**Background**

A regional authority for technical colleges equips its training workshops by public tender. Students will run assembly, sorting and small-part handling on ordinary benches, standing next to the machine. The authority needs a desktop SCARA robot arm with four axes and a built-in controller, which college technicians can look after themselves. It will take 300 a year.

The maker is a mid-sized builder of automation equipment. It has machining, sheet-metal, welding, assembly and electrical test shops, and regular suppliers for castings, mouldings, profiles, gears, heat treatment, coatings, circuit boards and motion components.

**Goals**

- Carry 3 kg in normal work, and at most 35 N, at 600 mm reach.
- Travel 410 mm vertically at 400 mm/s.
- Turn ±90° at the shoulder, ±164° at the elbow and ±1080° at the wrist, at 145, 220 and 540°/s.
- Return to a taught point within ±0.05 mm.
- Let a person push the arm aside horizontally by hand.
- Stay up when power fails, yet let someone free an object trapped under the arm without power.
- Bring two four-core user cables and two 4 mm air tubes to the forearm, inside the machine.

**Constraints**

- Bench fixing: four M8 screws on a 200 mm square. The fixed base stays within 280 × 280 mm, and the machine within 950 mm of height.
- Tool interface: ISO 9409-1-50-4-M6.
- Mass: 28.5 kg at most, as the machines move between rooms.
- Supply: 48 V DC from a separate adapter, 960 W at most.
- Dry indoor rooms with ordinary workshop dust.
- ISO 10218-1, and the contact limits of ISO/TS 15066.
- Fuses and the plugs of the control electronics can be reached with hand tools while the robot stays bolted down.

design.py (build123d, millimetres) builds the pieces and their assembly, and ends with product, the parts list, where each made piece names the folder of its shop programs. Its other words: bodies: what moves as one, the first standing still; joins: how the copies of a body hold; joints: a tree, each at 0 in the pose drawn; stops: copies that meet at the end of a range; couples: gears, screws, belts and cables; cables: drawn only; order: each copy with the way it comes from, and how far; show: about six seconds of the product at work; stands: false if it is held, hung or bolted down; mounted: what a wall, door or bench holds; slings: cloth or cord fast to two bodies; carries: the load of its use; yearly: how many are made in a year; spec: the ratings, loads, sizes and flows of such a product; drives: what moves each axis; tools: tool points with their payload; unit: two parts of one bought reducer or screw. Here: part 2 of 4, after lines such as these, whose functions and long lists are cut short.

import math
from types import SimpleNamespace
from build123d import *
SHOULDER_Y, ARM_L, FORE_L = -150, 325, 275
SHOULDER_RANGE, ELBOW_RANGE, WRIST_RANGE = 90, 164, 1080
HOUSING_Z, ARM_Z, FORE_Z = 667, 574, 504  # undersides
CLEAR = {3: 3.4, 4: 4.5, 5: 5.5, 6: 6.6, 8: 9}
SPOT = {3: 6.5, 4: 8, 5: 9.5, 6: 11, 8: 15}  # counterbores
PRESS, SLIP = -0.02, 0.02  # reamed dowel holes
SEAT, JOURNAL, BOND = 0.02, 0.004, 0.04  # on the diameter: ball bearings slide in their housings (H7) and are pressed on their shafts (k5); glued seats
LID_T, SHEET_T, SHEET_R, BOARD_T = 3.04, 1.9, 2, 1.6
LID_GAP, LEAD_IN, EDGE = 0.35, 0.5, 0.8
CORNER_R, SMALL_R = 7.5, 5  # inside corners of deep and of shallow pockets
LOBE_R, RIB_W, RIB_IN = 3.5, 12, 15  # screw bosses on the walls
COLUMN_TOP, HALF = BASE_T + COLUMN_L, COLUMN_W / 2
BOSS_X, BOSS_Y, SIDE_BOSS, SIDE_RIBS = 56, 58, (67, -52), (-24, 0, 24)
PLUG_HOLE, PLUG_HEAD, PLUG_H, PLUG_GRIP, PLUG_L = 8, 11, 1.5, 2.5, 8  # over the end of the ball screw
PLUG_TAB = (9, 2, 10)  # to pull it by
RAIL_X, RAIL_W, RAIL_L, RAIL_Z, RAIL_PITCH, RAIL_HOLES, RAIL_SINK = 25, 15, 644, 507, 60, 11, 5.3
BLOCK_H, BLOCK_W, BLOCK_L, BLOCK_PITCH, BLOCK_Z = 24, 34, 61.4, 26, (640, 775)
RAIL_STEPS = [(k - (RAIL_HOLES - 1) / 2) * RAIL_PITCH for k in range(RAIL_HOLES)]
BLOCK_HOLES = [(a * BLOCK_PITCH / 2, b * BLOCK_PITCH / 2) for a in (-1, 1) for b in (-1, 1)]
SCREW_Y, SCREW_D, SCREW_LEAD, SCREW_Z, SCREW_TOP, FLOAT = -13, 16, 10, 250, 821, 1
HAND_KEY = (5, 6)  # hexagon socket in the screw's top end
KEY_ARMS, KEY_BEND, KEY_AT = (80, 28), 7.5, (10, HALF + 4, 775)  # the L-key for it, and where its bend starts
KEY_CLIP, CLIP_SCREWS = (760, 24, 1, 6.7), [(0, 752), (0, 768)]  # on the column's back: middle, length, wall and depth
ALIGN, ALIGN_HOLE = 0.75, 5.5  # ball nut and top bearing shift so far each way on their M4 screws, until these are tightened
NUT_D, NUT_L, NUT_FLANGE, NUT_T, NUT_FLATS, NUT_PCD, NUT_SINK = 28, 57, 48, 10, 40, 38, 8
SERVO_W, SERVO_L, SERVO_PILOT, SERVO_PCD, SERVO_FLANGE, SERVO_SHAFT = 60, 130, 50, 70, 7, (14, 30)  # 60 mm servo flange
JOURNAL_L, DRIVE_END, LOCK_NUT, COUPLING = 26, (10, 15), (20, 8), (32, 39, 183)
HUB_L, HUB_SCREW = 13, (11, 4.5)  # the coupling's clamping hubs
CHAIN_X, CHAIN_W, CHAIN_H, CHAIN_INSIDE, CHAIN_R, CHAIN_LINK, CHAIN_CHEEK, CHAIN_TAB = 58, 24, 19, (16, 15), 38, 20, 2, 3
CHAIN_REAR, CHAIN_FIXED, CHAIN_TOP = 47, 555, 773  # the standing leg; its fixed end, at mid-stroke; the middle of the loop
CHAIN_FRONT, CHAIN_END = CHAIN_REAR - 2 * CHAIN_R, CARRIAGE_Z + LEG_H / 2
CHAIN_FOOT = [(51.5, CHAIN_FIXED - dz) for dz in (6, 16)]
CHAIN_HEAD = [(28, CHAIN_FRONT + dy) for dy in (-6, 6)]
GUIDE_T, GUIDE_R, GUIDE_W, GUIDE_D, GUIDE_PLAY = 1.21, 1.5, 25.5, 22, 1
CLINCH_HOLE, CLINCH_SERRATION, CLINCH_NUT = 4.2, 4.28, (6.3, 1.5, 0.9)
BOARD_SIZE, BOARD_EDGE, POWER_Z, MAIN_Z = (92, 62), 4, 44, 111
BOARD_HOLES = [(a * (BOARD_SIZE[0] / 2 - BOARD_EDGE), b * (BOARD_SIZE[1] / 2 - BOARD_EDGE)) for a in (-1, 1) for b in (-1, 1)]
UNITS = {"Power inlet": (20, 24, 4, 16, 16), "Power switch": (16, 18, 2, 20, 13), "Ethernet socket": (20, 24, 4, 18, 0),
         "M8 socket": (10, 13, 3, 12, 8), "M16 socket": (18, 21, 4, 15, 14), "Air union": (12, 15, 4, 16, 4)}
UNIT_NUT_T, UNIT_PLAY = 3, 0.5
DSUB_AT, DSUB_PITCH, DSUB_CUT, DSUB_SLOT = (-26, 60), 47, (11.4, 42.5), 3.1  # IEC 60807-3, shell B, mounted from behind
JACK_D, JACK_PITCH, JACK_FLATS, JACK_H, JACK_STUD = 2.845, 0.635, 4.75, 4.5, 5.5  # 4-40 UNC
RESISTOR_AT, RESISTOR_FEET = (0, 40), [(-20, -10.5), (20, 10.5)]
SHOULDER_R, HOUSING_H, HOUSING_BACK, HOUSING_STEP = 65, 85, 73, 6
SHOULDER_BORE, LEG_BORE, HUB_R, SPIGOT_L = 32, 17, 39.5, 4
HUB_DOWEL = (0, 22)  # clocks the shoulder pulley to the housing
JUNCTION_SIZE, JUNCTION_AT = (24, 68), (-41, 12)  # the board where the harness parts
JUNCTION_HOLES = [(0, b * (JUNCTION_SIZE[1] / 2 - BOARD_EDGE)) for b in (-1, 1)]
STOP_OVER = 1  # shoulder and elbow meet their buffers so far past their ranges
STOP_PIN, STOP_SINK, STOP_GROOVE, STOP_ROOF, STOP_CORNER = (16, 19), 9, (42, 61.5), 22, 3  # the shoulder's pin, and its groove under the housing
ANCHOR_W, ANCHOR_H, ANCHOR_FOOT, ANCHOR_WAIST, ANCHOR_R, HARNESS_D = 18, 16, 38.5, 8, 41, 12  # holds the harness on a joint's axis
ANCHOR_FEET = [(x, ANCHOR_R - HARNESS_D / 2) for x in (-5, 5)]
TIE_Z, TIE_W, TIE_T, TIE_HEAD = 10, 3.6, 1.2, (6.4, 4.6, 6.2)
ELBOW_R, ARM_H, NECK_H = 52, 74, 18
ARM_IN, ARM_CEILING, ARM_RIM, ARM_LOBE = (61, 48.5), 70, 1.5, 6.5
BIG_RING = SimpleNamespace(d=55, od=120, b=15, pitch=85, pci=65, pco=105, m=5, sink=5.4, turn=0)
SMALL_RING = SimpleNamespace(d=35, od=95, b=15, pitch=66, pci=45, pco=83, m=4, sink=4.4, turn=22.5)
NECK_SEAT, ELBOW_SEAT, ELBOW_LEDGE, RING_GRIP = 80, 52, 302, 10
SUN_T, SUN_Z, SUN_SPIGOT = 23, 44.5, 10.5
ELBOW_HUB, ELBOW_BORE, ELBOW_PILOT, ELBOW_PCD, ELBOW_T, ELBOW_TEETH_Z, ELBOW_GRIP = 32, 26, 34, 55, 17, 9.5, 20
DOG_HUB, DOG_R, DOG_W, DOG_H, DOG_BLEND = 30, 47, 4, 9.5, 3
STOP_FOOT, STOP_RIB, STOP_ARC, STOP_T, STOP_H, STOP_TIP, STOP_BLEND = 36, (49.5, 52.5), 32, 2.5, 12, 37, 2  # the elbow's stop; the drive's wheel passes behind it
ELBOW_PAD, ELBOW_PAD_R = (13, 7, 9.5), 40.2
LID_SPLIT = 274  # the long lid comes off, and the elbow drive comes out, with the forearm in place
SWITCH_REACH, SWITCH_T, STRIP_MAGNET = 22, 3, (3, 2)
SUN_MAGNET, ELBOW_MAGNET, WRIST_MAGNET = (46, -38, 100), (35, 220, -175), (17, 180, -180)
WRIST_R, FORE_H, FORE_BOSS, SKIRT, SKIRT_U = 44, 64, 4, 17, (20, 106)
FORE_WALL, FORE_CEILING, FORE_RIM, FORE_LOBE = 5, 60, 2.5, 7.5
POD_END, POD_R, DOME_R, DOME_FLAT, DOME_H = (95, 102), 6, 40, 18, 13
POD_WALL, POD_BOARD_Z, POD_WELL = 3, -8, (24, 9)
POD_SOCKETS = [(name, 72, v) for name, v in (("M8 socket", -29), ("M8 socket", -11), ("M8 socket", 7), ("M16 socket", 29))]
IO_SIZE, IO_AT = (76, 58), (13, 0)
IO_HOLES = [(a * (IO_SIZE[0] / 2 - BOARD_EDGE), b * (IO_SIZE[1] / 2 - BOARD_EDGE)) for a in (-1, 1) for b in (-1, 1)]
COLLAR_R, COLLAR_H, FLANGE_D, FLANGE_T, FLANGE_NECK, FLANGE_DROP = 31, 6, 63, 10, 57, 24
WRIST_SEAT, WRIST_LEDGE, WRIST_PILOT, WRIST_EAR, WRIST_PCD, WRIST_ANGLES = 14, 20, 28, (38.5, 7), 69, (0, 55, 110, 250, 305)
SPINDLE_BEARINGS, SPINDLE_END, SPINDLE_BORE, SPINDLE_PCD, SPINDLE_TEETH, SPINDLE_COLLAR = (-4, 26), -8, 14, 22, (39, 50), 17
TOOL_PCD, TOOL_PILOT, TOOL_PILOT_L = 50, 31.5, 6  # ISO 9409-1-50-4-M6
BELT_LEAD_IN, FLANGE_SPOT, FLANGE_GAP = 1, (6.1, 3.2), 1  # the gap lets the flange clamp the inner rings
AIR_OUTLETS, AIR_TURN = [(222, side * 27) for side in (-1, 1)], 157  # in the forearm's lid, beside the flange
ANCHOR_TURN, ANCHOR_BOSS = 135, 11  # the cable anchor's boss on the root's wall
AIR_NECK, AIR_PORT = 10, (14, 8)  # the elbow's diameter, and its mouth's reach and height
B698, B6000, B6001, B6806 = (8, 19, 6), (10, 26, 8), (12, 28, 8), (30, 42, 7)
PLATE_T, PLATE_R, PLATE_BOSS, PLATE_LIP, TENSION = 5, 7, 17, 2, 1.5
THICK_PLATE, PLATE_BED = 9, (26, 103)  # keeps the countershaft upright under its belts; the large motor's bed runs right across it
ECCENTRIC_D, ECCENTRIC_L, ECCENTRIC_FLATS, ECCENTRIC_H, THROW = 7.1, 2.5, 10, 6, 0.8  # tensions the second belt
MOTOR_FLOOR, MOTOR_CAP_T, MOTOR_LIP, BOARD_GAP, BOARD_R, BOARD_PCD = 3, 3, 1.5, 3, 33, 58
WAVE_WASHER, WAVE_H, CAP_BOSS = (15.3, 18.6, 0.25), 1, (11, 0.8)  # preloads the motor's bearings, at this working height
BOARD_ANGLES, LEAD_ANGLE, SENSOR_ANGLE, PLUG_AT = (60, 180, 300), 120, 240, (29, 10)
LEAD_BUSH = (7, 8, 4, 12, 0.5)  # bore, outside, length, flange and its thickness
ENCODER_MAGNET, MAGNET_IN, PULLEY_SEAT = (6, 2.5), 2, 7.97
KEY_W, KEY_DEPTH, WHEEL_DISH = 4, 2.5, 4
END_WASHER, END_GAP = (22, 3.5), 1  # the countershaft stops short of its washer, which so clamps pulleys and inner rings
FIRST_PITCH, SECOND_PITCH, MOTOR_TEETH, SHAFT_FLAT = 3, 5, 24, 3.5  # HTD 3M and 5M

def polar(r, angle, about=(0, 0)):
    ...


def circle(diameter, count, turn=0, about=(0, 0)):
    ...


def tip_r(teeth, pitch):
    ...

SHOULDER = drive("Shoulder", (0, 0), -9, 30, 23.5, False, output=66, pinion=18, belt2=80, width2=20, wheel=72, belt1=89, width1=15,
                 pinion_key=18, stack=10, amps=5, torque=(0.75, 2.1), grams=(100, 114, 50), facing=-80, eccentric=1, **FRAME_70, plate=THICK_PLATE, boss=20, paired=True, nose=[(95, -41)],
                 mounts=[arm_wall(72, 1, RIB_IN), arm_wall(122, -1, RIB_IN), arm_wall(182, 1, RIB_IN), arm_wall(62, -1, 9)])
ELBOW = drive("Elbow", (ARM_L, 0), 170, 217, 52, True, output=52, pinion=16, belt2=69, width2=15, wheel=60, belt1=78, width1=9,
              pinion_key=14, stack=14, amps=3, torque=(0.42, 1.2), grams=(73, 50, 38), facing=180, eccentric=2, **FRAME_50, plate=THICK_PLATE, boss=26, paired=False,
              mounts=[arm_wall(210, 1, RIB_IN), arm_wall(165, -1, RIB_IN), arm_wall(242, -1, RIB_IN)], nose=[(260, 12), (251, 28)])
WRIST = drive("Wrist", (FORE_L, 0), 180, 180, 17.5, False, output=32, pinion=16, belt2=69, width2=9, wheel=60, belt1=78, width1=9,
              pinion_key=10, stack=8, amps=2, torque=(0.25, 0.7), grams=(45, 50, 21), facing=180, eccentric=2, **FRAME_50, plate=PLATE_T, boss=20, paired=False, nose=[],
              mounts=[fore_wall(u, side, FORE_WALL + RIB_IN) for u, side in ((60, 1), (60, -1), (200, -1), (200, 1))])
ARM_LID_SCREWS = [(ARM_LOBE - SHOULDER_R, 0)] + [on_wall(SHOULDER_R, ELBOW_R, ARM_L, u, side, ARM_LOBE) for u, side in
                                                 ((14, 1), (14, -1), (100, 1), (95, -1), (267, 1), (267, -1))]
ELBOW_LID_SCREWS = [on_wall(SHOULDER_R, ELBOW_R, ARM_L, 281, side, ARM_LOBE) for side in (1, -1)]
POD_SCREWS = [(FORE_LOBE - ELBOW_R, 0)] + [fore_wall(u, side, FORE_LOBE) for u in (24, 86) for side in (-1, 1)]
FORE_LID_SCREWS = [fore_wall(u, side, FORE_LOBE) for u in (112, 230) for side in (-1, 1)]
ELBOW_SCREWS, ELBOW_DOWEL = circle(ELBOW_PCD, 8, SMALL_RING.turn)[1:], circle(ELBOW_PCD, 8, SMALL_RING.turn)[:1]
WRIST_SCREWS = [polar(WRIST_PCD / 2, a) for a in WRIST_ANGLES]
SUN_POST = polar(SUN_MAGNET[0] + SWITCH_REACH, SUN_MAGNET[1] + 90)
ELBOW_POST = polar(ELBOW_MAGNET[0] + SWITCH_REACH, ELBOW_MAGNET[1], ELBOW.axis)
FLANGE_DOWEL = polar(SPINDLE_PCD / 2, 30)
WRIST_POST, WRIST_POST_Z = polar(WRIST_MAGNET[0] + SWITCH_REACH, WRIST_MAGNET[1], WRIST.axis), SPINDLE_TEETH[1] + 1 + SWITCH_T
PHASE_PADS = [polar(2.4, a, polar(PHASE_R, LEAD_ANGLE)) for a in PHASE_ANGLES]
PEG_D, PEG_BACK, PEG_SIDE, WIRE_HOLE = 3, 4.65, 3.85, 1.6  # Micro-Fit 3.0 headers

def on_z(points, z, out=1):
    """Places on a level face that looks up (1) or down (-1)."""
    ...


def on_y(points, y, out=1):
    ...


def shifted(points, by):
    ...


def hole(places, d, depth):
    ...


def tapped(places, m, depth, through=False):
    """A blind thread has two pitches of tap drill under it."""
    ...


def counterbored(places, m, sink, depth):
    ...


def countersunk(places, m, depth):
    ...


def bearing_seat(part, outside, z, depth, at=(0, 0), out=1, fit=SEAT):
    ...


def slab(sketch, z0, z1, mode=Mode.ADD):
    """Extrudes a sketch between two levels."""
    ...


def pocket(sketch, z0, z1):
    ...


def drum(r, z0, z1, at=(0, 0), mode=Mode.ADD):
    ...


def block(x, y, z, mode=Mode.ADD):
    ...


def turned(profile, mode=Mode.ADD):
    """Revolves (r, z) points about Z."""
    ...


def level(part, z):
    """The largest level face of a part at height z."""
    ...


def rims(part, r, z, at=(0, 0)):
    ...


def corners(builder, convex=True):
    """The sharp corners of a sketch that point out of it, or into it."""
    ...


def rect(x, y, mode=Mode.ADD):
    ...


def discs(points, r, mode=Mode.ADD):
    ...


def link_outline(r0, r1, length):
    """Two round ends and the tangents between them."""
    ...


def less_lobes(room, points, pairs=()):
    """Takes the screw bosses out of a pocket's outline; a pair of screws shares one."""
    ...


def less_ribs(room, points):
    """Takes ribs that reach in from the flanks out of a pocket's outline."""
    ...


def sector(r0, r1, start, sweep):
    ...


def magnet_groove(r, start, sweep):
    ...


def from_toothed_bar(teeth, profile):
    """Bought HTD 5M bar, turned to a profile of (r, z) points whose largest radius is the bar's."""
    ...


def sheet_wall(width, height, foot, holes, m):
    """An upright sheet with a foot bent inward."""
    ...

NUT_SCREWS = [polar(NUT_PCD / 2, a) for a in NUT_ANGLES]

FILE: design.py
def shoulder_pulley_profile(r):
    bore, top, pilot = SHOULDER_BORE / 2, NECK_SEAT - SUN_Z, BIG_RING.d / 2 - 0.01
    return [(bore + 4, 0), (r, 0), (r, SUN_T), (HUB_R, SUN_T), (HUB_R, top), (pilot, top), (pilot, top + SUN_SPIGOT - LEAD_IN),
            (pilot - LEAD_IN, top + SUN_SPIGOT), (bore, top + SUN_SPIGOT), (bore, 4)]


def make_shoulder_pulley():
    """Fixed to the housing through the bearing's inner ring; the upper arm pulls itself round it."""
    top = NECK_SEAT - SUN_Z
    with BuildPart() as pulley:
        from_toothed_bar(SHOULDER.output, shoulder_pulley_profile(tip_r(SHOULDER.output, SECOND_PITCH)))
        pocket(magnet_groove(*SUN_MAGNET), 0, STRIP_MAGNET[1])
        hole(on_z([HUB_DOWEL], top + SUN_SPIGOT), 5 + PRESS, 8)
        counterbored(on_z(circle(BIG_RING.pci, 8), 0, -1), 5, top - RING_GRIP, top)
    return pulley.part


def stop_pin_profile():
    r, high, spigot, low = STOP_PIN[0] / 2, STOP_PIN[1], SPOT[5] / 2 - 0.05, 0.4 - BIG_RING.sink
    return [(CLEAR[5] / 2, low), (spigot - LEAD_IN, low), (spigot, low + LEAD_IN), (spigot, 0), (r, 0), (r, high), (SPOT[5] / 2, high), (SPOT[5] / 2, high - STOP_SINK), (CLEAR[5] / 2, high - STOP_SINK)]


def make_shoulder_stop():
    """Stands in a screw hole of the bearing's outer ring, and runs in the housing's groove."""
    with BuildPart() as pin:
        turned(stop_pin_profile())
    return pin.part


ANCHOR_NOTCHES = [((side * ANCHOR_WAIST / 2, side * ANCHOR_W), (TIE_Z - TIE_W / 2 - 0.5, TIE_Z + TIE_W / 2 + 0.5)) for side in (-1, 1)]


def make_cable_anchor():
    """The harness is tied to its waist, so that a joint's twist ends here and not in the plugs."""
    with BuildPart() as anchor:
        sheet_wall(ANCHOR_W, ANCHOR_H, ANCHOR_FOOT, ANCHOR_FEET, 3)
        for x, z in ANCHOR_NOTCHES:
            block(x, (0, SHEET_T), z, Mode.SUBTRACT)
    return anchor.part


# ================================================================ upper arm
ELBOW_RING_SCREWS = circle(SMALL_RING.pco, 8, SMALL_RING.turn, ELBOW.axis)
NECK_SCREWS = circle(BIG_RING.pco, 8, BIG_RING.turn)


def arm_outline(inset):
    return link_outline(SHOULDER_R - inset, ELBOW_R - inset, ARM_L)


def make_upper_arm():
    """A tub that opens downward, with the shoulder bearing in its neck and the elbow bearing under its far end."""
    with BuildPart() as arm:
        extrude(arm_outline(0), amount=ARM_H)
        drum(SHOULDER_R, ARM_H, ARM_H + NECK_H)
        drum(BIG_RING.od / 2, NECK_SEAT, ARM_H + NECK_H, mode=Mode.SUBTRACT)
        chamfer(rims(arm, BIG_RING.od / 2, ARM_H + NECK_H) + rims(arm, SHOULDER_R, ARM_H + NECK_H), LEAD_IN)
        chamfer(level(arm, 0).outer_wire().edges(), LEAD_IN)
        drum(BIG_RING.pitch / 2 + 1.5, NECK_SEAT - 1, NECK_SEAT, mode=Mode.SUBTRACT)
        drum(HUB_R + 1, ARM_CEILING, NECK_SEAT, mode=Mode.SUBTRACT)
        pocket(arm_outline(ARM_RIM), 0, LID_T)
        # The pocket narrows level by level, round the ribs that carry the drives
        room = less_lobes(link_outline(*ARM_IN, ARM_L), ARM_LID_SCREWS[:-2], zip(ARM_LID_SCREWS[-2:], ELBOW_LID_SCREWS))
        pocket(room, LID_T, SHOULDER.z + SHOULDER.plate)
        room = less_ribs(room, SHOULDER.mounts)
        pocket(room, LID_T, SUN_Z - 1)
        with BuildSketch(mode=Mode.PRIVATE) as post:
            add(room)
            discs([SUN_POST], 7, Mode.SUBTRACT)
            fillet(corners(post), CORNER_R)
        pocket(post.sketch, LID_T, ELBOW_SEAT - SPIGOT_L)
        with BuildSketch(mode=Mode.PRIVATE) as ledge:
            add(post.sketch)
            rect((ELBOW_LEDGE, 2 * ARM_L), (-ELBOW_R, ELBOW_R), Mode.SUBTRACT)
            fillet(corners(ledge), CORNER_R)
        pocket(ledge.sketch, LID_T, ELBOW_SEAT)
        drum(SMALL_RING.od / 2, LID_T, ELBOW_SEAT, ELBOW.axis, Mode.SUBTRACT)
        with BuildSketch(mode=Mode.PRIVATE) as dome:
            add(ledge.sketch)
            discs([ELBOW.axis], SMALL_RING.pitch / 2 + 2)
            fillet(corners(dome, False), 8)
            with Locations((ELBOW_RING_SCREWS[3][0], 0)):
                SlotCenterToCenter(2 * ELBOW_RING_SCREWS[3][1], 10, rotation=90, mode=Mode.SUBTRACT)
        pocket(dome.sketch, LID_T, ELBOW.z)
        pocket(less_ribs(dome.sketch, ELBOW.mounts), LID_T, ARM_CEILING)
        tapped(on_z(NECK_SCREWS, NECK_SEAT), 5, NECK_SEAT - ARM_CEILING, True)
        tapped(on_z(ELBOW_RING_SCREWS, ELBOW_SEAT, -1), 4, 12)
        tapped(on_z(SHOULDER.mounts, SHOULDER.z + SHOULDER.plate, -1) + on_z(ELBOW.mounts, ELBOW.z, -1), 4, 12)
        tapped(on_z(ARM_LID_SCREWS + ELBOW_LID_SCREWS, LID_T, -1) + on_z([SUN_POST], SUN_Z - 1, -1), 3, 7)
    return arm.part


def arm_lid_outline(split, mode):
    with BuildSketch() as outline:
        add(arm_outline(ARM_RIM + LID_GAP))
        rect((split, 2 * ARM_L), (-SHOULDER_R, SHOULDER_R), mode)
        fillet(corners(outline), 1)
    return outline.sketch


def make_upper_arm_lid():
    with BuildPart() as lid:
        extrude(arm_lid_outline(LID_SPLIT - LID_GAP, Mode.SUBTRACT), amount=LID_T)
        countersunk(on_z(ARM_LID_SCREWS, 0, -1), 3, LID_T)
    return lid.part


def make_elbow_lid():
    with BuildPart() as lid:
        extrude(arm_lid_outline(LID_SPLIT + LID_GAP, Mode.INTERSECT), amount=LID_T)
        hole(on_z([ELBOW.axis], LID_T), 2 * ELBOW_HUB + 2, LID_T)
        countersunk(on_z(ELBOW_LID_SCREWS, 0, -1), 3, LID_T)
        tapped(on_z([ELBOW_POST], LID_T), 3, LID_T, True)
    return lid.part


ELBOW_PULLEY_H = ARM_Z + ELBOW_SEAT - SMALL_RING.b - FORE_Z - FORE_H - FORE_BOSS
DOG_Z = ELBOW_TEETH_Z + ELBOW_T
DOG_T = ELBOW_PULLEY_H - DOG_Z


def elbow_pulley_profile(r):
    bore, top, low, high = ELBOW_BORE / 2, ELBOW_PULLEY_H + SPIGOT_L, ELBOW_PILOT / 2 - 0.02, SMALL_RING.d / 2 - 0.01
    return [(bore, -SPIGOT_L), (low - LEAD_IN, -SPIGOT_L), (low, LEAD_IN - SPIGOT_L), (low, 0), (ELBOW_HUB, 0), (ELBOW_HUB, ELBOW_TEETH_Z), (r, ELBOW_TEETH_Z),
            (r, DOG_Z), (high, DOG_Z), (high, top - LEAD_IN), (high - LEAD_IN, top), (bore + 2, top), (bore, top - 2)]


def make_elbow_pulley():
    """The hollow elbow shaft: it hangs on the bearing's inner ring and carries the forearm."""
    with BuildPart() as pulley:
        from_toothed_bar(ELBOW.output, elbow_pulley_profile(tip_r(ELBOW.output, SECOND_PITCH)))
        pocket(magnet_groove(*ELBOW_MAGNET), ELBOW_TEETH_Z, ELBOW_TEETH_Z + STRIP_MAGNET[1])
        counterbored(on_z(circle(SMALL_RING.pci, 8), 0, -1), 4, ELBOW_PULLEY_H - ELBOW_GRIP, DOG_Z)
        tapped(on_z(ELBOW_SCREWS, 0, -1), 4, 10)
        hole(on_z(ELBOW_DOWEL, 0, -1), 4 + PRESS, 8)
    return pulley.part


def make_elbow_dog():
    """Clamped between pulley and bearing, and ground on both faces; its finger passes under the foot of the stop."""
    with BuildPart() as dog:
        with BuildSketch() as outline:
            Circle(DOG_HUB)
            rect((0, DOG_R), (-DOG_W / 2, DOG_W / 2))
            fillet(corners(outline, False), DOG_BLEND)
            fillet(corners(outline), LEAD_IN)
        extrude(amount=DOG_H)
        drum(DOG_HUB - 2, DOG_H, DOG_T)
        bearing_seat(dog, SMALL_RING.d, 0, DOG_T, out=-1, fit=0.1)
        hole(on_z(circle(SMALL_RING.pci, 8), DOG_T), CLEAR[4], DOG_T)
    return dog.part


STOP_SCREWS = [polar(SMALL_RING.pco / 2, side * SMALL_RING.turn) for side in (-1, 1)]
TONGUE_ANGLE = 180 - ELBOW_RANGE - STOP_OVER
ELBOW_PADS = [Rot(0, 0, side * TONGUE_ANGLE) * Pos(ELBOW_PAD_R, -side * (DOG_W + ELBOW_PAD[1]) / 2, STOP_H - ELBOW_PAD[2]) for side in (-1, 1)]


def make_elbow_stop():
    """Sits in two screw holes of the elbow bearing. The flanks of its tongue lie as the dog's do when they meet, and carry a pad each."""
    slope = math.radians(TONGUE_ANGLE)
    flank = [(x, x * math.tan(slope) - (DOG_W / 2 + ELBOW_PAD[1]) / math.cos(slope)) for x in (STOP_TIP, sum(STOP_RIB) / 2)]
    with BuildPart() as stop:
        slab(sector(STOP_FOOT, STOP_RIB[1], -STOP_ARC, 2 * STOP_ARC), 0, STOP_T)
        with BuildSketch() as tongue:
            add(sector(*STOP_RIB, -STOP_ARC, 2 * STOP_ARC))
            Polygon(*[(x, -y) for x, y in flank], *flank[::-1], align=None)
            fillet(corners(tongue, False), STOP_BLEND)
        extrude(amount=STOP_H)
        for at in STOP_SCREWS:
            drum(SPOT[4] / 2 - 0.05, -SPIGOT_L, 0, at)
        countersunk(on_z(STOP_SCREWS, STOP_T), 4, STOP_H)
    return stop.part


# ================================================================ forearm and wrist
SKIRT_R = ((SKIRT_U[1] - SKIRT_U[0]) ** 2 + SKIRT ** 2) / (4 * SKIRT)  # two like arcs make the sweep


def fore_outline(inset):
    return link_outline(ELBOW_R - inset, WRIST_R - inset, FORE_L)


FORE_ANCHOR = Rot(0, 0, ANCHOR_TURN - 90) * Pos(0, HARNESS_D / 2, WRIST.z + PLATE_T - SHEET_T)


def make_forearm():
    with BuildPart() as arm:
        slab(fore_outline(0), -SKIRT, FORE_H)
        with BuildSketch(Plane.XZ):
            with BuildLine():
                down = JernArc((SKIRT_U[0], -SKIRT), (1, 0), SKIRT_R, math.degrees(math.asin((SKIRT_U[1] - SKIRT_U[0]) / 2 / SKIRT_R)))
                up = TangentArc(down @ 1, (SKIRT_U[1], 0), tangent=down % 1)
                Polyline(up @ 1, (2 * FORE_L, 0), (2 * FORE_L, -2 * SKIRT), (SKIRT_U[0], -2 * SKIRT), down @ 0)
            make_face()
        extrude(amount=2 * ELBOW_R, both=True, mode=Mode.SUBTRACT)
        chamfer(level(arm, FORE_H).outer_wire().edges(), EDGE)
        drum(ELBOW_R - 1.5, FORE_H, FORE_H + FORE_BOSS)
        pocket(fore_outline(FORE_RIM), -SKIRT, LID_T)
        room = less_lobes(fore_outline(FORE_WALL), POD_SCREWS + FORE_LID_SCREWS)
        pocket(room, LID_T, WRIST_SEAT)
        with BuildSketch(mode=Mode.PRIVATE) as ledge:
            add(room)
            rect((FORE_L - WRIST_LEDGE, 2 * FORE_L), (-ELBOW_R, ELBOW_R), Mode.SUBTRACT)
            fillet(corners(ledge), CORNER_R)
            with Locations((FORE_L - WRIST_LEDGE, 0)):
                SlotCenterToCenter(2 * WRIST_LEDGE, 2 * WRIST_PILOT + 0.04)
            fillet(corners(ledge, False), 2)
        pocket(ledge.sketch, LID_T, WRIST.z + PLATE_T)
        with BuildSketch(mode=Mode.PRIVATE) as boss:
            add(ledge.sketch)
            discs([polar(ELBOW_R - FORE_WALL, ANCHOR_TURN)], ANCHOR_BOSS, Mode.SUBTRACT)
        pocket(less_ribs(boss.sketch, WRIST.mounts), LID_T, FORE_CEILING)
        tapped([FORE_ANCHOR * at for at in on_z(ANCHOR_FEET, SHEET_T, -1)], 3, 7)
        drum(5, WRIST_POST_Z, FORE_CEILING, WRIST_POST)
        hole(on_z([(0, 0)], FORE_H + FORE_BOSS), ELBOW_PILOT, FORE_H + FORE_BOSS - FORE_CEILING)
        chamfer(rims(arm, ELBOW_PILOT / 2, FORE_H + FORE_BOSS), LEAD_IN)
        hole(on_z(ELBOW_SCREWS, FORE_H + FORE_BOSS), CLEAR[4], FORE_H + FORE_BOSS - FORE_CEILING)
        hole(on_z(ELBOW_DOWEL, FORE_H + FORE_BOSS), 4 + SLIP, FORE_H + FORE_BOSS - FORE_CEILING)
        tapped(on_z(WRIST.mounts, WRIST.z + PLATE_T, -1), 4, 12)
        tapped(on_z(POD_SCREWS + FORE_LID_SCREWS, LID_T, -1), 3, 7)
        tapped(on_z(shifted(WRIST_SCREWS, WRIST.axis), WRIST_SEAT, -1), 3, 11)
        tapped(on_z([WRIST_POST], WRIST_POST_Z, -1), 3, 5.8)
    return arm.part


def make_forearm_lid():
    with BuildPart() as lid:
        with BuildSketch() as outline:
            add(fore_outline(FORE_RIM + LID_GAP))
            rect((-FORE_L, POD_END[1] + LID_GAP), (-ELBOW_R, ELBOW_R), Mode.SUBTRACT)
            fillet(corners(outline), 1)
            discs([WRIST.axis], COLLAR_R + 0.5, Mode.SUBTRACT)
            discs(AIR_OUTLETS, (UNITS["Air union"][0] + UNIT_PLAY) / 2, Mode.SUBTRACT)
        extrude(amount=LID_T)
        countersunk(on_z(FORE_LID_SCREWS, 0, -1), 3, LID_T)
    return lid.part


def pod_outline(inset, end, r):
    with BuildSketch() as outline:
        add(fore_outline(inset))
        rect((end, 2 * FORE_L), (-ELBOW_R, ELBOW_R), Mode.SUBTRACT)
        fillet(corners(outline), r)
    return outline.sketch


DOME_ARC = ((DOME_R - DOME_FLAT) ** 2 + DOME_H ** 2) / (2 * DOME_H)


def make_pod_cover():
    """The forearm's lower cover under the elbow: it holds the gripper's board and sockets."""
    inset = FORE_RIM + LID_GAP
    with BuildPart() as pod:
        loft([pod_outline(inset, POD_END[0], POD_R).moved(Pos(0, 0, -SKIRT)), pod_outline(inset, POD_END[1], POD_R).moved(Pos(0, 0, LID_T))], ruled=True)
        with BuildSketch(Plane.XZ) as dome:
            with BuildLine():
                crown = TangentArc((DOME_FLAT, -SKIRT - DOME_H), (DOME_R, -SKIRT), tangent=(1, 0))
                Polyline(crown @ 1, (DOME_R + 6, -SKIRT), (DOME_R + 6, 1 - SKIRT), (0, 1 - SKIRT), (0, -SKIRT - DOME_H), crown @ 0)
            make_face()
            fillet([v for v in dome.vertices() if abs(v.X - DOME_R) < 1e-4], SMALL_R)
        revolve(axis=Axis.Z)
        with BuildSketch(mode=Mode.PRIVATE) as room:
            add(pod_outline(inset + POD_WALL, POD_SCREWS[3][0] - 4, SMALL_R))
            discs(POD_SCREWS[:3], LOBE_R, Mode.SUBTRACT)
            fillet(corners(room), SMALL_R)
            with Locations((POD_END[0] - POD_WALL - 20, 0)):
                RectangleRounded(40, 72, SMALL_R)
        pocket(room.sketch, POD_WALL - SKIRT, LID_T)
        drum(POD_WELL[0], POD_WALL - SKIRT - POD_WELL[1], 0, mode=Mode.SUBTRACT)
        for at in shifted(IO_HOLES, IO_AT):
            drum(LOBE_R, POD_WALL - SKIRT, POD_BOARD_Z, at)
        tapped(on_z(shifted(IO_HOLES, IO_AT), POD_BOARD_Z), 3, 6)
        hole(on_z(POD_SCREWS, LID_T), CLEAR[3], SKIRT + LID_T + 2)
        for name, u, v in POD_SOCKETS:
            hole(on_z([(u, v)], POD_WALL - SKIRT), UNITS[name][0] + UNIT_PLAY, POD_WALL)
    return pod.part


def spindle_housing_profile():
    seat, neck, top, low, high = (B6806[1] + SEAT) / 2, B6806[1] / 2 - 2, SPINDLE_BEARINGS[1] + B6806[2], SPINDLE_BEARINGS[0] + B6806[2], SPINDLE_BEARINGS[1]
    return [(seat + LEAD_IN, -COLLAR_H), (COLLAR_R - 2, -COLLAR_H), (COLLAR_R, 2 - COLLAR_H), (COLLAR_R, WRIST_SEAT - WRIST_EAR[1]), (WRIST_EAR[0], WRIST_SEAT - WRIST_EAR[1]),
            (WRIST_EAR[0], WRIST_SEAT), (WRIST_PILOT, WRIST_SEAT), (WRIST_PILOT, WRIST_SEAT + 5), (WRIST_PILOT - 2, WRIST_SEAT + 7), (WRIST_PILOT - 2, top), (seat + LEAD_IN, top),
            (seat, top - LEAD_IN), (seat, high), (neck, high), (neck, low), (seat, low), (seat, LEAD_IN - COLLAR_H)]


def make_spindle_housing():
    with BuildPart() as housing:
        turned(spindle_housing_profile())
        hole(on_z(WRIST_SCREWS, WRIST_SEAT), CLEAR[3], WRIST_EAR[1])
    return housing.part


def spindle_profile(r):
    bore, seat, shoulder = SPINDLE_BORE / 2, (B6806[0] + JOURNAL) / 2, SPINDLE_BEARINGS[1] + B6806[2]
    return [(bore, SPINDLE_END), (seat - LEAD_IN, SPINDLE_END), (seat, SPINDLE_END + LEAD_IN), (seat, shoulder), (SPINDLE_COLLAR, shoulder), (SPINDLE_COLLAR, SPINDLE_TEETH[0]),
            (r, SPINDLE_TEETH[0]), (r, SPINDLE_TEETH[1]), (bore + 5, SPINDLE_TEETH[1]), (bore, SPINDLE_TEETH[1] - 5)]


def make_wrist_spindle():
    r, top = tip_r(WRIST.output, SECOND_PITCH), SPINDLE_TEETH[1]
    with BuildPart() as spindle:
        from_toothed_bar(WRIST.output, spindle_profile(r))
        turned([(r - BELT_LEAD_IN, top), (r + BELT_LEAD_IN, top - 2 * BELT_LEAD_IN), (r + BELT_LEAD_IN, top)], Mode.SUBTRACT)
        hole(on_z([FLANGE_DOWEL], SPINDLE_END, -1), 3 + PRESS, 6)
        tapped(on_z(circle(SPINDLE_PCD, 6), SPINDLE_END, -1), 3, 8)
        pocket(magnet_groove(*WRIST_MAGNET), top - STRIP_MAGNET[1], top)
    return spindle.part


SPINDLE_SPAN = SPINDLE_BEARINGS[1] - SPINDLE_BEARINGS[0] - B6806[2]
WRIST_SPACER = [(B6806[0] / 2 + 0.1, 0), (SPINDLE_COLLAR, 0), (SPINDLE_COLLAR, SPINDLE_SPAN), (B6806[0] / 2 + 0.1, SPINDLE_SPAN)]


def make_wrist_spacer():
    """Ground to the length of the land between the outer rings, so that the matched pair gets its preload."""
    with BuildPart() as spacer:
        turned(WRIST_SPACER)
    return spacer.part


def flange_profile():
    face, r, neck, top, seat = -FLANGE_DROP, FLANGE_D / 2, FLANGE_NECK / 2, -COLLAR_H - 0.5, (B6806[0] + 3 * SLIP) / 2
    return [(TOOL_PILOT / 2 + LEAD_IN, face), (r - EDGE, face), (r, face + EDGE), (r, face + FLANGE_T - EDGE), (r - EDGE, face + FLANGE_T), (neck, face + FLANGE_T), (neck, top),
            (SPINDLE_COLLAR, top), (SPINDLE_COLLAR, SPINDLE_BEARINGS[0]), (seat + LEAD_IN, SPINDLE_BEARINGS[0]), (seat, SPINDLE_BEARINGS[0] - LEAD_IN), (seat, SPINDLE_END - FLANGE_GAP),
            (SPINDLE_BORE / 2, SPINDLE_END - FLANGE_GAP), (SPINDLE_BORE / 2, face + TOOL_PILOT_L), (TOOL_PILOT / 2, face + TOOL_PILOT_L), (TOOL_PILOT / 2, face + LEAD_IN)]


def make_tool_flange():
    with BuildPart() as flange:
        turned(flange_profile())
        hole(on_z(circle(SPINDLE_PCD, 6), SPINDLE_END), CLEAR[3], FLANGE_DROP)
        hole(on_z([FLANGE_DOWEL], SPINDLE_END), 3 + SLIP, FLANGE_DROP)
        hole(on_z(circle(SPINDLE_PCD, 6), TOOL_PILOT_L - FLANGE_DROP, -1), *FLANGE_SPOT)
        tapped(on_z(circle(TOOL_PCD, 4, 45), -FLANGE_DROP, -1), 6, 9)  # ISO 9409-1-50-4-M6
        hole(on_z([(TOOL_PCD / 2, 0)], -FLANGE_DROP, -1), 6.01, 7)
    return flange.part


# ================================================================ the three belt drives
def in_drive(d, points):
    """Points of the link, as the drive's plate sees them."""
    return [tuple((d.frame.inverse() * Pos(u, v, d.z)).position)[:2] for u, v in points]


def drive_plate(d):
    """Carries the countershaft. The motor slides on it to tension the first belt; an eccentric in a cross slot draws it along the link for the second."""
    with BuildPart() as plate:
        with BuildSketch() as outline:
            Polygon(*sorted(in_drive(d, d.mounts + d.nose), key=lambda p: math.atan2(p[1], p[0] - d.c1 / 2)), align=None)
            offset(amount=PLATE_R)
        extrude(amount=d.plate, dir=(0, 0, 1))
        drum(PLATE_BOSS, PLATE_T, d.boss)
        if d.plate > PLATE_T:
            with BuildSketch(Plane.XY.offset(PLATE_T)) as bed:
                with Locations((d.c1, 0)):
                    SlotCenterToCenter(2 * TENSION, 2 * d.shell + 1)
                if d.lobed:
                    rect(PLATE_BED, (-SHOULDER_R, SHOULDER_R))
            extrude(bed.sketch, amount=d.boss, mode=Mode.SUBTRACT)
        bearing_seat(plate, B6001[1], d.boss, d.boss - PLATE_LIP)
        hole(on_z([(0, 0)], d.boss), B6001[1] - 4, d.boss)
        mounts = in_drive(d, d.mounts)
        with BuildSketch():
            with Locations((d.c1, 0)):
                SlotCenterToCenter(2 * TENSION, 11)
            with Locations(*circle(d.pcd, 3, 0, (d.c1, 0))):
                SlotCenterToCenter(2 * TENSION, CLEAR[3])
            with Locations(mounts.pop(d.eccentric)):
                SlotCenterToCenter(2 * THROW + 0.4, ECCENTRIC_D + 0.1, rotation=d.pull + 90)
            with Locations(*mounts):
                SlotCenterToCenter(2 * TENSION, CLEAR[4], rotation=d.pull)
        extrude(amount=d.plate, mode=Mode.SUBTRACT)
    return plate.part


def motor_outline(d):
    with BuildSketch() as outline:
        Circle(d.shell)
        if d.lobed:
            discs(circle(d.pcd, 3), LOBE_R + 0.5)
            fillet(corners(outline, False), SMALL_R)
    return outline.sketch


def motor_housing(d):
    with BuildPart() as housing:
        extrude(motor_outline(d), amount=d.height)
        bearing_seat(housing, d.od, d.height, d.height - d.stack_z, fit=BOND)
        drum(d.od / 2 - d.rim + 0.5, MOTOR_FLOOR, d.height, mode=Mode.SUBTRACT)
        drum(B698[1] / 2 + 2.5, MOTOR_FLOOR, MOTOR_LIP + B698[2])
        bearing_seat(housing, B698[1], MOTOR_LIP + B698[2], B698[2])
        hole(on_z([(0, 0)], MOTOR_LIP), B698[1] - 3, MOTOR_LIP)
        tapped(on_z(circle(d.pcd, 3), 0, -1) + on_z(circle(d.pcd, 3, d.cap_turn), d.height), 3, 7)
    return housing.part


def motor_cap(d):
    """Holds the upper bearing under its wave washer, and the drive board on three bosses. The large motor's cap has screws of its own."""
    turn = d.board_turn - d.cap_turn
    bosses = [polar(BOARD_PCD / 2, a + turn) for a in BOARD_ANGLES]
    low = MOTOR_LIP - B698[2]
    with BuildPart() as cap:
        extrude(motor_outline(d), amount=MOTOR_CAP_T)
        drum(d.od / 2, -1, 0)
        drum(B698[1] / 2 + 2.5, low, 0)
        drum(CAP_BOSS[0], MOTOR_CAP_T, MOTOR_CAP_T + CAP_BOSS[1])
        bearing_seat(cap, B698[1], low, B698[2] + WAVE_H, out=-1)
        hole(on_z([(0, 0)], MOTOR_CAP_T + CAP_BOSS[1]), B698[1] - 3, MOTOR_CAP_T)
        chamfer(rims(cap, d.od / 2, -1), 0.3)
        for at in bosses:
            drum(LOBE_R - 0.3, MOTOR_CAP_T, MOTOR_CAP_T + BOARD_GAP, at)
        hole(on_z([polar(d.lead_r, LEAD_ANGLE + turn)], MOTOR_CAP_T), LEAD_BUSH[1] + 0.1, MOTOR_CAP_T + 1)
        if d.lobed:
            tapped(on_z(bosses, MOTOR_CAP_T + BOARD_GAP), 3, MOTOR_CAP_T + BOARD_GAP + 1, True)
        hole(on_z(circle(d.pcd, 3), MOTOR_CAP_T + BOARD_GAP), CLEAR[3], MOTOR_CAP_T + BOARD_GAP)
    return cap.part


def rotor_shaft_profile(d):
    r, step, hub, low, high = (B698[0] + JOURNAL) / 2, 5.5, (d.bore - BOND) / 2, MOTOR_LIP + B698[2], d.height + MOTOR_LIP - B698[2]
    end, top, collar = -PLATE_T - 1 - d.wheel_l, d.height + MOTOR_CAP_T + 0.5, d.stack_z + d.stack
    return [(0, end), (r - LEAD_IN, end), (PULLEY_SEAT / 2, end + LEAD_IN), (PULLEY_SEAT / 2, 0), (r, 0), (r, low), (step, low), (step, low + 1), (hub - LEAD_IN, low + 1),
            (hub, low + 1 + LEAD_IN), (hub, collar), (hub + 1, collar), (hub + 1, collar + 0.8), (step, collar + 0.8), (step, high), (r, high), (r, top - 0.3), (r - 0.3, top), (0, top)]

def rotor_shaft(d):
    """Of austenitic steel, which leaves the field of the encoder's magnet alone."""
    profile = rotor_shaft_profile(d)
    with BuildPart() as shaft:
        turned(profile)
        block((SHAFT_FLAT, B698[0]), (-B698[0], B698[0]), (profile[0][1], -PLATE_T - 2), Mode.SUBTRACT)
        hole(on_z([(0, 0)], profile[-1][1]), ENCODER_MAGNET[0] + 0.1, MAGNET_IN)
    return shaft.part


def countershaft_profile(d):
    r, head = (B6001[0] + JOURNAL) / 2, d.boss + 1 + d.pinion_l
    return [(0, d.shaft_end), (r - LEAD_IN, d.shaft_end), (r, d.shaft_end + LEAD_IN), (r, head), (7.8, head), (7.8, head + 1.5), (0, head + 1.5)]


def keyways(d):
    """From and to along the shaft; the wheel's runs out of the end."""
    return [(d.boss + 1.5, d.boss + 1.5 + d.pinion_key), (d.shaft_end - KEY_W, d.shaft_end + d.wheel_key)]


def countershaft(d):
    with BuildPart() as shaft:
        turned(countershaft_profile(d))
        with BuildSketch(Plane.YZ.offset(B6001[0] / 2)):
            for a, b in keyways(d):
                with Locations((0, (a + b) / 2)):
                    SlotOverall(b - a, KEY_W, rotation=90)  # DIN 6885
        extrude(amount=-KEY_DEPTH, mode=Mode.SUBTRACT)
        tapped(on_z([(0, 0)], d.shaft_end, -1), 5, 10.5)
    return shaft.part


LONG_SPACER = ELBOW.boss - PLATE_LIP - 2 * B6001[2]


def spacer_profile(length):
    return [(B6001[0] / 2 + 0.1, 0), (8.2, 0), (8.2, length), (B6001[0] / 2 + 0.1, length)]


def bearing_spacer(length):
    with BuildPart() as spacer:
        turned(spacer_profile(length))
    return spacer.part


def make_bearing_spacer(): return bearing_spacer(PLATE_LIP)
def make_long_bearing_spacer(): return bearing_spacer(LONG_SPACER)
def make_shoulder_drive_plate(): return drive_plate(SHOULDER)
def make_elbow_drive_plate(): return drive_plate(ELBOW)
def make_wrist_drive_plate(): return drive_plate(WRIST)
def make_shoulder_motor_housing(): return motor_housing(SHOULDER)
def make_elbow_motor_housing(): return motor_housing(ELBOW)
def make_wrist_motor_housing(): return motor_housing(WRIST)
def make_large_motor_cap(): return motor_cap(SHOULDER)
def make_small_motor_cap(): return motor_cap(WRIST)
def make_shoulder_rotor_shaft(): return rotor_shaft(SHOULDER)
def make_elbow_rotor_shaft(): return rotor_shaft(ELBOW)
def make_wrist_rotor_shaft(): return rotor_shaft(WRIST)
def make_shoulder_countershaft(): return countershaft(SHOULDER)
def make_elbow_countershaft(): return countershaft(ELBOW)
def make_wrist_countershaft(): return countershaft(WRIST)


# ================================================================ bare boards
def pegs(mouth, facing):
    return [polar(side * PEG_SIDE, facing + 90, polar(-PEG_BACK, facing, mouth)) for side in (-1, 1)]


def make_drive_board():
    with BuildPart() as board:
        drum(BOARD_R, 0, BOARD_T)
        hole(on_z([polar(BOARD_PCD / 2, a) for a in BOARD_ANGLES], BOARD_T), 3.2, BOARD_T)
        hole(on_z(pegs(PLUG_AT, 0) + pegs((PLUG_AT[0], -PLUG_AT[1]), 0), BOARD_T), PEG_D, BOARD_T)
        hole(on_z(PHASE_PADS, BOARD_T), WIRE_HOLE, BOARD_T)
    return board.part


def flat_board(size, holes):
    with BuildPart() as board:
        with BuildSketch():
            RectangleRounded(*size, BOARD_EDGE)
        extrude(amount=BOARD_T)
        hole(on_z(holes, BOARD_T), 3.2, BOARD_T)
    return board.part


def make_power_board(): return flat_board(BOARD_SIZE, BOARD_HOLES)
def make_lift_board(): return flat_board(BOARD_SIZE, BOARD_HOLES)
def make_main_board(): return flat_board(BOARD_SIZE, BOARD_HOLES)
def make_junction_board(): return flat_board(JUNCTION_SIZE, JUNCTION_HOLES)
def make_forearm_board(): return flat_board(IO_SIZE, IO_HOLES)


# ================================================================ bought parts
HEADS = {"ISO4762": {3: (5.5, 3, 2.5), 4: (7, 4, 3), 5: (8.5, 5, 4), 6: (10, 6, 5)},  # diameter, height, key
         "ISO7380": {3: (5.7, 1.65, 2), 4: (7.6, 2.2, 2.5)}, "ISO10642": {3: (6.72, 0, 2), 4: (8.96, 0, 2.5), 5: (11.2, 0, 3)}}


def socket_key(z, flats, depth):
    with BuildSketch(Plane.XY.offset(z)) as key:
        RegularPolygon(flats / 2, 6, major_radius=False)
    extrude(key.sketch, amount=-depth, mode=Mode.SUBTRACT)


def make_screw(name):
    standard, size = name.split()
    m, length = (int(v) for v in size[1:].split("x"))
    head, high, key = HEADS[standard][m]
    crown = {"ISO4762": [(m / 2, 0), (head / 2, 0), (head / 2, 0.9 * high), (0.45 * head, high)], "ISO10642": [(m / 2, (m - head) / 2), (head / 2, 0)],
             "ISO7380": [(m / 2, 0), (head / 2, 0), (head / 2, 0.15 * high), (0.42 * head, 0.55 * high), (0.25 * head, high)]}[standard]
    with BuildPart() as screw:
        turned([(0, -length), (0.39 * m, -length), (m / 2, 0.12 * m - length), *crown, (0, high)])
        socket_key(high, key, 0.4 * m)
    return screw.part


def make_ring(bore, outside, width):
    """A washer, spacer, pad or plain ring, standing on z = 0."""
    with BuildPart() as ring:
        turned([(bore / 2, 0), (outside / 2, 0), (outside / 2, width), (bore / 2, width)])
    return ring.part


def make_shaft_washer():
    outside, thick = END_WASHER
    with BuildPart() as washer:
        drum(outside / 2, 0, thick)
        countersunk(on_z([(0, 0)], thick), 5, thick)
    return washer.part


def make_dowel(d, length):
    with BuildPart() as pin:
        turned([(0, 0), (0.4 * d, 0), (d / 2, 0.1 * d), (d / 2, length - 0.1 * d), (0.4 * d, length), (0, length)])
    return pin.part


def make_diamond_pin(d, length):
    """Its free half is relieved along x, the way to the round pin."""
    with BuildPart() as pin:
        add(make_dowel(d, length))
        with BuildSketch(Plane.XY.offset(length / 2)):
            Circle(d)
            Polygon((-0.3 * d, 0), (0, -0.7 * d), (0.3 * d, 0), (0, 0.7 * d), align=None, mode=Mode.SUBTRACT)
        extrude(amount=length, mode=Mode.SUBTRACT)
    return pin.part


def bearing_ring(seat, race, width):
    """The two rings fill the bearing's outline; the row of balls is drawn as one ridge"""
    edge, mid, ball = seat + math.copysign(0.3, race - seat), width / 2, width / 8
    with BuildPart() as ring:
        turned([(race, 0), (edge, 0), (seat, 0.3), (seat, width - 0.3), (edge, width), (race, width), (race, mid + ball), (race - ball, mid), (race, mid - ball)])
    return ring.part


def make_inner_ring(size):
    return bearing_ring(size[0] / 2, 0.34 * size[0] + 0.16 * size[1], size[2])


def make_outer_ring(size):
    return bearing_ring(size[1] / 2, 0.34 * size[0] + 0.16 * size[1] + 0.05, size[2])


def make_roller_outer(ring):
    p, c = ring.pitch / 2 + 0.25, ring.b / 2
    with BuildPart() as outer:
        turned([(p, 0), (ring.od / 2 - 0.7, 0), (ring.od / 2, 0.7), (ring.od / 2, ring.b - 0.7), (ring.od / 2 - 0.7, ring.b), (p, ring.b), (p, c + 4.2), (p + 4.2, c), (p, c - 4.2)])
        counterbored(on_z(circle(ring.pco, 8, ring.turn), ring.b), ring.m, ring.sink, ring.b)
    return outer.part


def make_roller_inner(ring):
    p, c = ring.pitch / 2 - 0.25, ring.b / 2
    with BuildPart() as inner:  # the row of rollers is drawn as one ridge
        turned([(ring.d / 2 + 0.7, 0), (p, 0), (p, c - 4.4), (p + 4.4, c), (p, c + 4.4), (p, ring.b), (ring.d / 2 + 0.7, ring.b), (ring.d / 2, ring.b - 0.7), (ring.d / 2, 0.7)])
        hole(on_z(circle(ring.pci, 8), ring.b), ring.m, ring.b)
    return inner.part


def make_rail():
    with BuildPart() as rail:
        block((-RAIL_L / 2, RAIL_L / 2), (-RAIL_W / 2, RAIL_W / 2), (0, RAIL_W))
        for a in (-1, 1):
            block((-RAIL_L, RAIL_L), (5.5 * a, RAIL_W * a), (5, 10), Mode.SUBTRACT)
        hole(on_z([(s, 0) for s in RAIL_STEPS], RAIL_W), CLEAR[4], RAIL_W)
        hole(on_z([(s, 0) for s in RAIL_STEPS], RAIL_W), 7.5, RAIL_SINK)
    return rail.part


def make_rail_block():
    with BuildPart() as slide:
        block((-BLOCK_L / 2, BLOCK_L / 2), (0.5 - BLOCK_W / 2, BLOCK_W / 2 - 0.5), (4.3, BLOCK_H - 1))
        block((-19.7, 19.7), (-BLOCK_W / 2, BLOCK_W / 2), (4.3, BLOCK_H))
        block((-BLOCK_L, BLOCK_L), (-RAIL_W / 2 - 0.05, RAIL_W / 2 + 0.05), (0, RAIL_W + 0.05), Mode.SUBTRACT)
        for a in (-1, 1):
            block((-BLOCK_L / 2, BLOCK_L / 2), (5.55 * a, 8 * a), (5.05, 9.95))
        hole(on_z(BLOCK_HOLES, BLOCK_H), 4, 5)
    return slide.part


def make_ball_screw():
    top, j, end, k = SCREW_TOP - SCREW_Z, (B6001[0] + JOURNAL) / 2, -JOURNAL_L - DRIVE_END[1], B6000[0] / 2 - 0.01
    groove = top + B6000[2] + 2 * FLOAT
    with BuildPart() as screw:
        turned([(0, end), (DRIVE_END[0] / 2, end), (DRIVE_END[0] / 2, -JOURNAL_L), (j, -JOURNAL_L), (j, 0), (SCREW_D / 2, 0), (SCREW_D / 2, top), (k, top), (k, groove),
                (4.8, groove), (4.8, groove + 1.1), (k, groove + 1.1), (k, groove + 1.9), (0, groove + 1.9)])
        socket_key(groove + 1.9, *HAND_KEY)
    return screw.part


def make_ball_nut():
    with BuildPart() as nut:
        drum(NUT_FLANGE / 2, -NUT_T, 0)
        block((-NUT_FLATS / 2, NUT_FLATS / 2), (-NUT_FLANGE, NUT_FLANGE), (-NUT_T, 0), Mode.INTERSECT)
        drum(NUT_D / 2, 0, NUT_L - NUT_T)
        drum(SCREW_D / 2, -NUT_T, NUT_L, mode=Mode.SUBTRACT)
        hole(on_z(NUT_SCREWS, 0), ALIGN_HOLE, NUT_T)
    return nut.part


def make_nut(thread, flats, high):
    with BuildPart() as nut:
        with BuildSketch():
            RegularPolygon(flats / 2, 6, major_radius=False)
            Circle(thread / 2, mode=Mode.SUBTRACT)
        extrude(amount=high)
    return nut.part


def make_circlip():
    with BuildPart() as clip:
        turned([(4.8, 0), (7, 0), (7, 1), (4.8, 1)])
        block((0, 8), (-0.8, 0.8), (0, 1), Mode.SUBTRACT)
    return clip.part


HUB_SCREWS = [(HUB_SCREW[0], z) for z in (HUB_L / 2, COUPLING[1] - HUB_L / 2)]


def make_coupling():
    r, length, low, high = COUPLING[0] / 2, COUPLING[1], HUB_L, COUPLING[1] - HUB_L
    with BuildPart() as coupling:
        turned([(SERVO_SHAFT[0] / 2, 0), (r, 0), (r, low), (r - 3, low), (r - 3, high), (r, high), (r, length), (DRIVE_END[0] / 2, length),
                (DRIVE_END[0] / 2, high), (9, high - 1), (9, low + 1), (SERVO_SHAFT[0] / 2, low)])
        for z in (0, high):
            block((0, r), (-0.6, 0.6), (z, z + HUB_L), Mode.SUBTRACT)
        hole(on_y(HUB_SCREWS, -r, -1), 7.5, r - HUB_SCREW[1])
        hole(on_y(HUB_SCREWS, -r, -1), CLEAR[4], r)
        hole(on_y(HUB_SCREWS, 0, -1), 4, r)
    return coupling.part


def make_servo():
    with BuildPart() as servo:
        with BuildSketch() as flange:
            RectangleRounded(SERVO_W, SERVO_W, 4)
        extrude(amount=-SERVO_L)
        hole(on_z(circle(SERVO_PCD + 10, 4, 45), -SERVO_FLANGE), 21, SERVO_L)
        hole(on_z(circle(SERVO_PCD, 4, 45), 0), CLEAR[5], SERVO_FLANGE)
        drum(SERVO_PILOT / 2, 0, 3)
        hole(on_z([(0, 0)], 3), SERVO_SHAFT[0] + 0.1, 43)
        block((-10, 10), (SERVO_W / 2, SERVO_W / 2 + 10), (-SERVO_L + 8, -SERVO_L + 34))  # plugs of motor, brake and encoder
    return servo.part


def make_servo_shaft():
    with BuildPart() as shaft:
        drum(SERVO_SHAFT[0] / 2, -39.9, SERVO_SHAFT[1])
    return shaft.part


def make_buffer(d, high, m, stud):
    with BuildPart() as buffer:
        turned([(0, -stud), (m / 2, -stud), (m / 2, 0), (d / 2, 0), (d / 2, high - 2), (d / 2 - 2, high), (0, high)])
    return buffer.part


def make_drag_chain():
    """Up from its fixed end, over, and down to the carriage, with its end brackets. The links are drawn in one piece"""
    width, back, loop = CHAIN_INSIDE[0] + 2 * CHAIN_CHEEK, BOSS_Y - GUIDE_T, Pos(CHAIN_X, CHAIN_REAR - CHAIN_R, CHAIN_TOP)
    pivots = [Pos(CHAIN_X, CHAIN_REAR, z) for z in range(CHAIN_TOP, CHAIN_FIXED, -CHAIN_LINK)] + [loop * Rot(a, 0, 0) * Pos(0, CHAIN_R) for a in range(30, 181, 30)]
    left, rim = CHAIN_X - width / 2, (CHAIN_W - width) / 2
    with BuildPart() as chain:
        for (across, high), mode in (((width, CHAIN_H), Mode.ADD), (CHAIN_INSIDE, Mode.SUBTRACT)):
            with BuildSketch(Plane.YZ.offset(CHAIN_X)):
                with Locations((CHAIN_REAR - CHAIN_R, CHAIN_TOP)):
                    Circle(CHAIN_R + high / 2)
                    Circle(CHAIN_R - high / 2, mode=Mode.SUBTRACT)
                rect((-HALF, HALF), (0, CHAIN_TOP), Mode.SUBTRACT)
                for y, end in ((CHAIN_REAR, CHAIN_FIXED), (CHAIN_FRONT, CHAIN_END)):
                    rect((y - high / 2, y + high / 2), (end, CHAIN_TOP))
            extrude(amount=across / 2, both=True, mode=mode)
        with Locations(*pivots):  # gaps between the cross bars, and the rims of the joints
            Box(CHAIN_INSIDE[0], CHAIN_H + 2, CHAIN_LINK / 2, mode=Mode.SUBTRACT)
            with Locations(*[Location((side * (width + rim) / 2, 0, 0), (0, 90, 0)) for side in (-1, 1)]):
                Cylinder(CHAIN_H / 2 - 1.5, rim)
                Cylinder(CHAIN_H / 2 - 3, rim, mode=Mode.SUBTRACT)
        block((left - 1, left + width + 1), (CHAIN_REAR + CHAIN_INSIDE[1] / 2, back), (CHAIN_FOOT[1][1] - 5, CHAIN_FIXED))
        block((CHAIN_HEAD[0][0] - 5, left), (CHAIN_HEAD[0][1] - 3.5, CHAIN_HEAD[1][1] + 3.5), (CHAIN_END, CHAIN_END + CHAIN_TAB))
        hole(on_y(CHAIN_FOOT, back), CLEAR[3], CHAIN_TAB)
        hole(on_z(CHAIN_HEAD, CHAIN_END + CHAIN_TAB), CLEAR[3], CHAIN_TAB)
    return chain.part


def make_clinch_nut():
    """The sheet flows into its serrated, undercut shank, which is drawn plain"""
    outside, high, shank = CLINCH_NUT
    with BuildPart() as nut:
        turned([(1.5, -shank), (CLINCH_SERRATION / 2, -shank), (CLINCH_SERRATION / 2, 0), (outside / 2, 0), (outside / 2, high), (1.5, high)])
    return nut.part


def make_hole_plug():
    """Four fingers snap behind the wall, and a tab pulls it out."""
    shank, barb = PLUG_HOLE / 2 - 0.05, PLUG_HOLE / 2 + 0.3
    with BuildPart() as plug:
        turned([(0, 0), (shank - 1, 0), (shank - 1, -PLUG_L), (shank - 0.5, -PLUG_L), (barb, -PLUG_GRIP - 0.6), (shank, -PLUG_GRIP), (shank, 0), (PLUG_HEAD / 2, 0), (PLUG_HEAD / 2, PLUG_H), (0, PLUG_H)])
        with Locations((0, 0, -PLUG_L)), PolarLocations(0, 2, angular_range=180):
            Box(PLUG_HEAD, 1.3, 2 * PLUG_L - 1.6, mode=Mode.SUBTRACT)
        block((-PLUG_TAB[0] / 2, PLUG_TAB[0] / 2), (-PLUG_TAB[1] / 2, PLUG_TAB[1] / 2), (PLUG_H, PLUG_H + PLUG_TAB[2]))
    return plug.part


def make_hand_key():
    """Its long arm hangs down from the start of the bend, and its short arm points along y."""
    half, b = HAND_KEY[0] / 2, KEY_BEND
    long, short = (arm - half - b for arm in KEY_ARMS)
    with BuildSketch() as section:
        RegularPolygon(half, 6, major_radius=False)
    with BuildPart() as key:
        slab(section.sketch, -long, 0)
        revolve(section.sketch, Axis((0, b, 0), (-1, 0, 0)), revolution_arc=90)
        extrude(section.sketch.moved(Location((0, b, b), (-90, 0, 0))), amount=short, dir=(0, 1, 0))
    return key.part


def make_key_clip():
    """Its jaws hold the hand key by two flats, and spring apart to let it out."""
    (middle, length, foot, high), x, half = KEY_CLIP, KEY_AT[0], HAND_KEY[0] / 2
    with BuildPart() as clip:
        block((-5, x), (-length / 2, length / 2), (0, foot))
        block((x - half - foot, x + half + foot), (-length / 2, length / 2), (0, high))
        block((x - half, x + half), (-length, length), (foot, high - foot), Mode.SUBTRACT)
        block((x - half + 0.3, x + half - 0.3), (-length, length), (foot, high + 1), Mode.SUBTRACT)  # leaves a lip on each jaw
        hole(on_z([(0, z - middle) for _, z in CLIP_SCREWS], foot), CLEAR[3], foot)
    return clip.part


def make_panel_unit(name):
    thread, flange, front, back, mouth = UNITS[name]
    with BuildPart() as unit:
        turned([(0, -back), (thread / 2, -back), (thread / 2, 0), (flange / 2, 0), (flange / 2, front - 0.6), (flange / 2 - 0.6, front), (0, front)])
        if name == "Ethernet socket":
            block((-6, 6), (-4.5, 4.5), (front - 14, front), Mode.SUBTRACT)
            block((-2, 2), (4.5, 7), (front - 14, front), Mode.SUBTRACT)
        elif name == "Power switch":
            hole(on_z([(0, 0)], front), mouth, 1)
            drum(mouth / 2 - 0.5, front - 1, front)
        elif name == "Air union":
            hole(on_z([(0, 0)], front), mouth + 0.1, front + back)
        else:
            hole(on_z([(0, 0)], front), mouth, 8)
            for at in circle(mouth / 2, 4, 45):
                drum(mouth / 16, front - 8, front - 2, at)
    return unit.part


def make_dsub():
    with BuildPart() as socket:
        block((-6.25, 6.25), (-26.5, 26.5), (-4, 0))
        with BuildSketch():
            RectangleRounded(7.9, 38.4, 2)
        extrude(amount=6)
        block((-5, 5), (-20, 20), (-10, -4))
        hole(on_z([(x, (k - (n - 1) / 2 + aside) * 2.29) for x, n, aside in ((-1.98, 15, 0.25), (0, 15, -0.25), (1.98, 14, -0.25)) for k in range(n)], 6), 0.9, 4)
        hole(on_z([(0, b * DSUB_PITCH / 2) for b in (-1, 1)], 0), JACK_D, 4)
    return socket.part


def make_jack_post():
    """Holds the socket to the panel, and takes the plug's locking screw."""
    with BuildPart() as post:
        with BuildSketch():
            RegularPolygon(JACK_FLATS / 2, 6, major_radius=False)
        extrude(amount=JACK_H)
        drum(JACK_D / 2, -JACK_STUD, 0)
        hole(on_z([(0, 0)], JACK_H), JACK_D, JACK_H - 1)
    return post.part


def make_air_outlet():
    """Its flange stands on z = 0, inside the lid; the tube comes in along x."""
    thread, flange, front, _, mouth = UNITS["Air union"]
    reach, high = AIR_PORT
    with BuildPart() as elbow:
        turned([(0, -LID_T - front), (thread / 2, -LID_T - front), (thread / 2, 0), (flange / 2, 0), (flange / 2, 2), (AIR_NECK / 2, 2), (AIR_NECK / 2, high + AIR_NECK / 2), (0, high + AIR_NECK / 2)])
        with Locations((reach / 2, 0, high)):
            Cylinder(AIR_NECK / 2 - 0.5, reach, rotation=(0, 90, 0))
        hole([Location((reach, 0, high), (0, 90, 0))], mouth + 0.1, reach)
        hole(on_z([(0, 0)], high + 1), mouth + 0.1, high + 1 + LID_T + front)
    return elbow.part


def make_eccentric():
    """The screw is on the axis, and the collar points to -z."""
    with BuildPart() as bush:
        with BuildSketch():
            with Locations((THROW, 0)):
                RegularPolygon(ECCENTRIC_FLATS / 2, 6, major_radius=False)
        extrude(amount=ECCENTRIC_H)
        drum(ECCENTRIC_D / 2, -ECCENTRIC_L, 0, (THROW, 0))
        hole(on_z([(0, 0)], ECCENTRIC_H), 4.2, ECCENTRIC_H + ECCENTRIC_L)
    return bush.part


def make_wave_washer():
    """Three waves, pressed down to the working height."""
    bore, outside, thick = WAVE_WASHER
    rise = (WAVE_H - thick) / 2
    edges = [Edge.make_spline([(*polar(d / 2, a), rise + rise * math.cos(math.radians(3 * a))) for a in range(0, 360, 10)], periodic=True) for d in (bore, outside)]
    with BuildPart() as washer:
        extrude(Face.make_surface_from_curves(*edges), amount=thick, dir=(0, 0, 1))
    return washer.part


def make_resistor():
    with BuildPart() as resistor:
        block((-25, 25), (-7, 7), (0, 15))
        for x, y in RESISTOR_FEET:
            block((x - 5, x + 5), (0, y * 4 / 3), (0, 2))
        hole(on_z(RESISTOR_FEET, 2), CLEAR[3], 2)
        with Locations((0, 0, 8)):
            Cylinder(1.2, 66, rotation=(0, 90, 0))
        block((-8, 8), (-4, 4), (15, 19))  # thermal switch
    return resistor.part
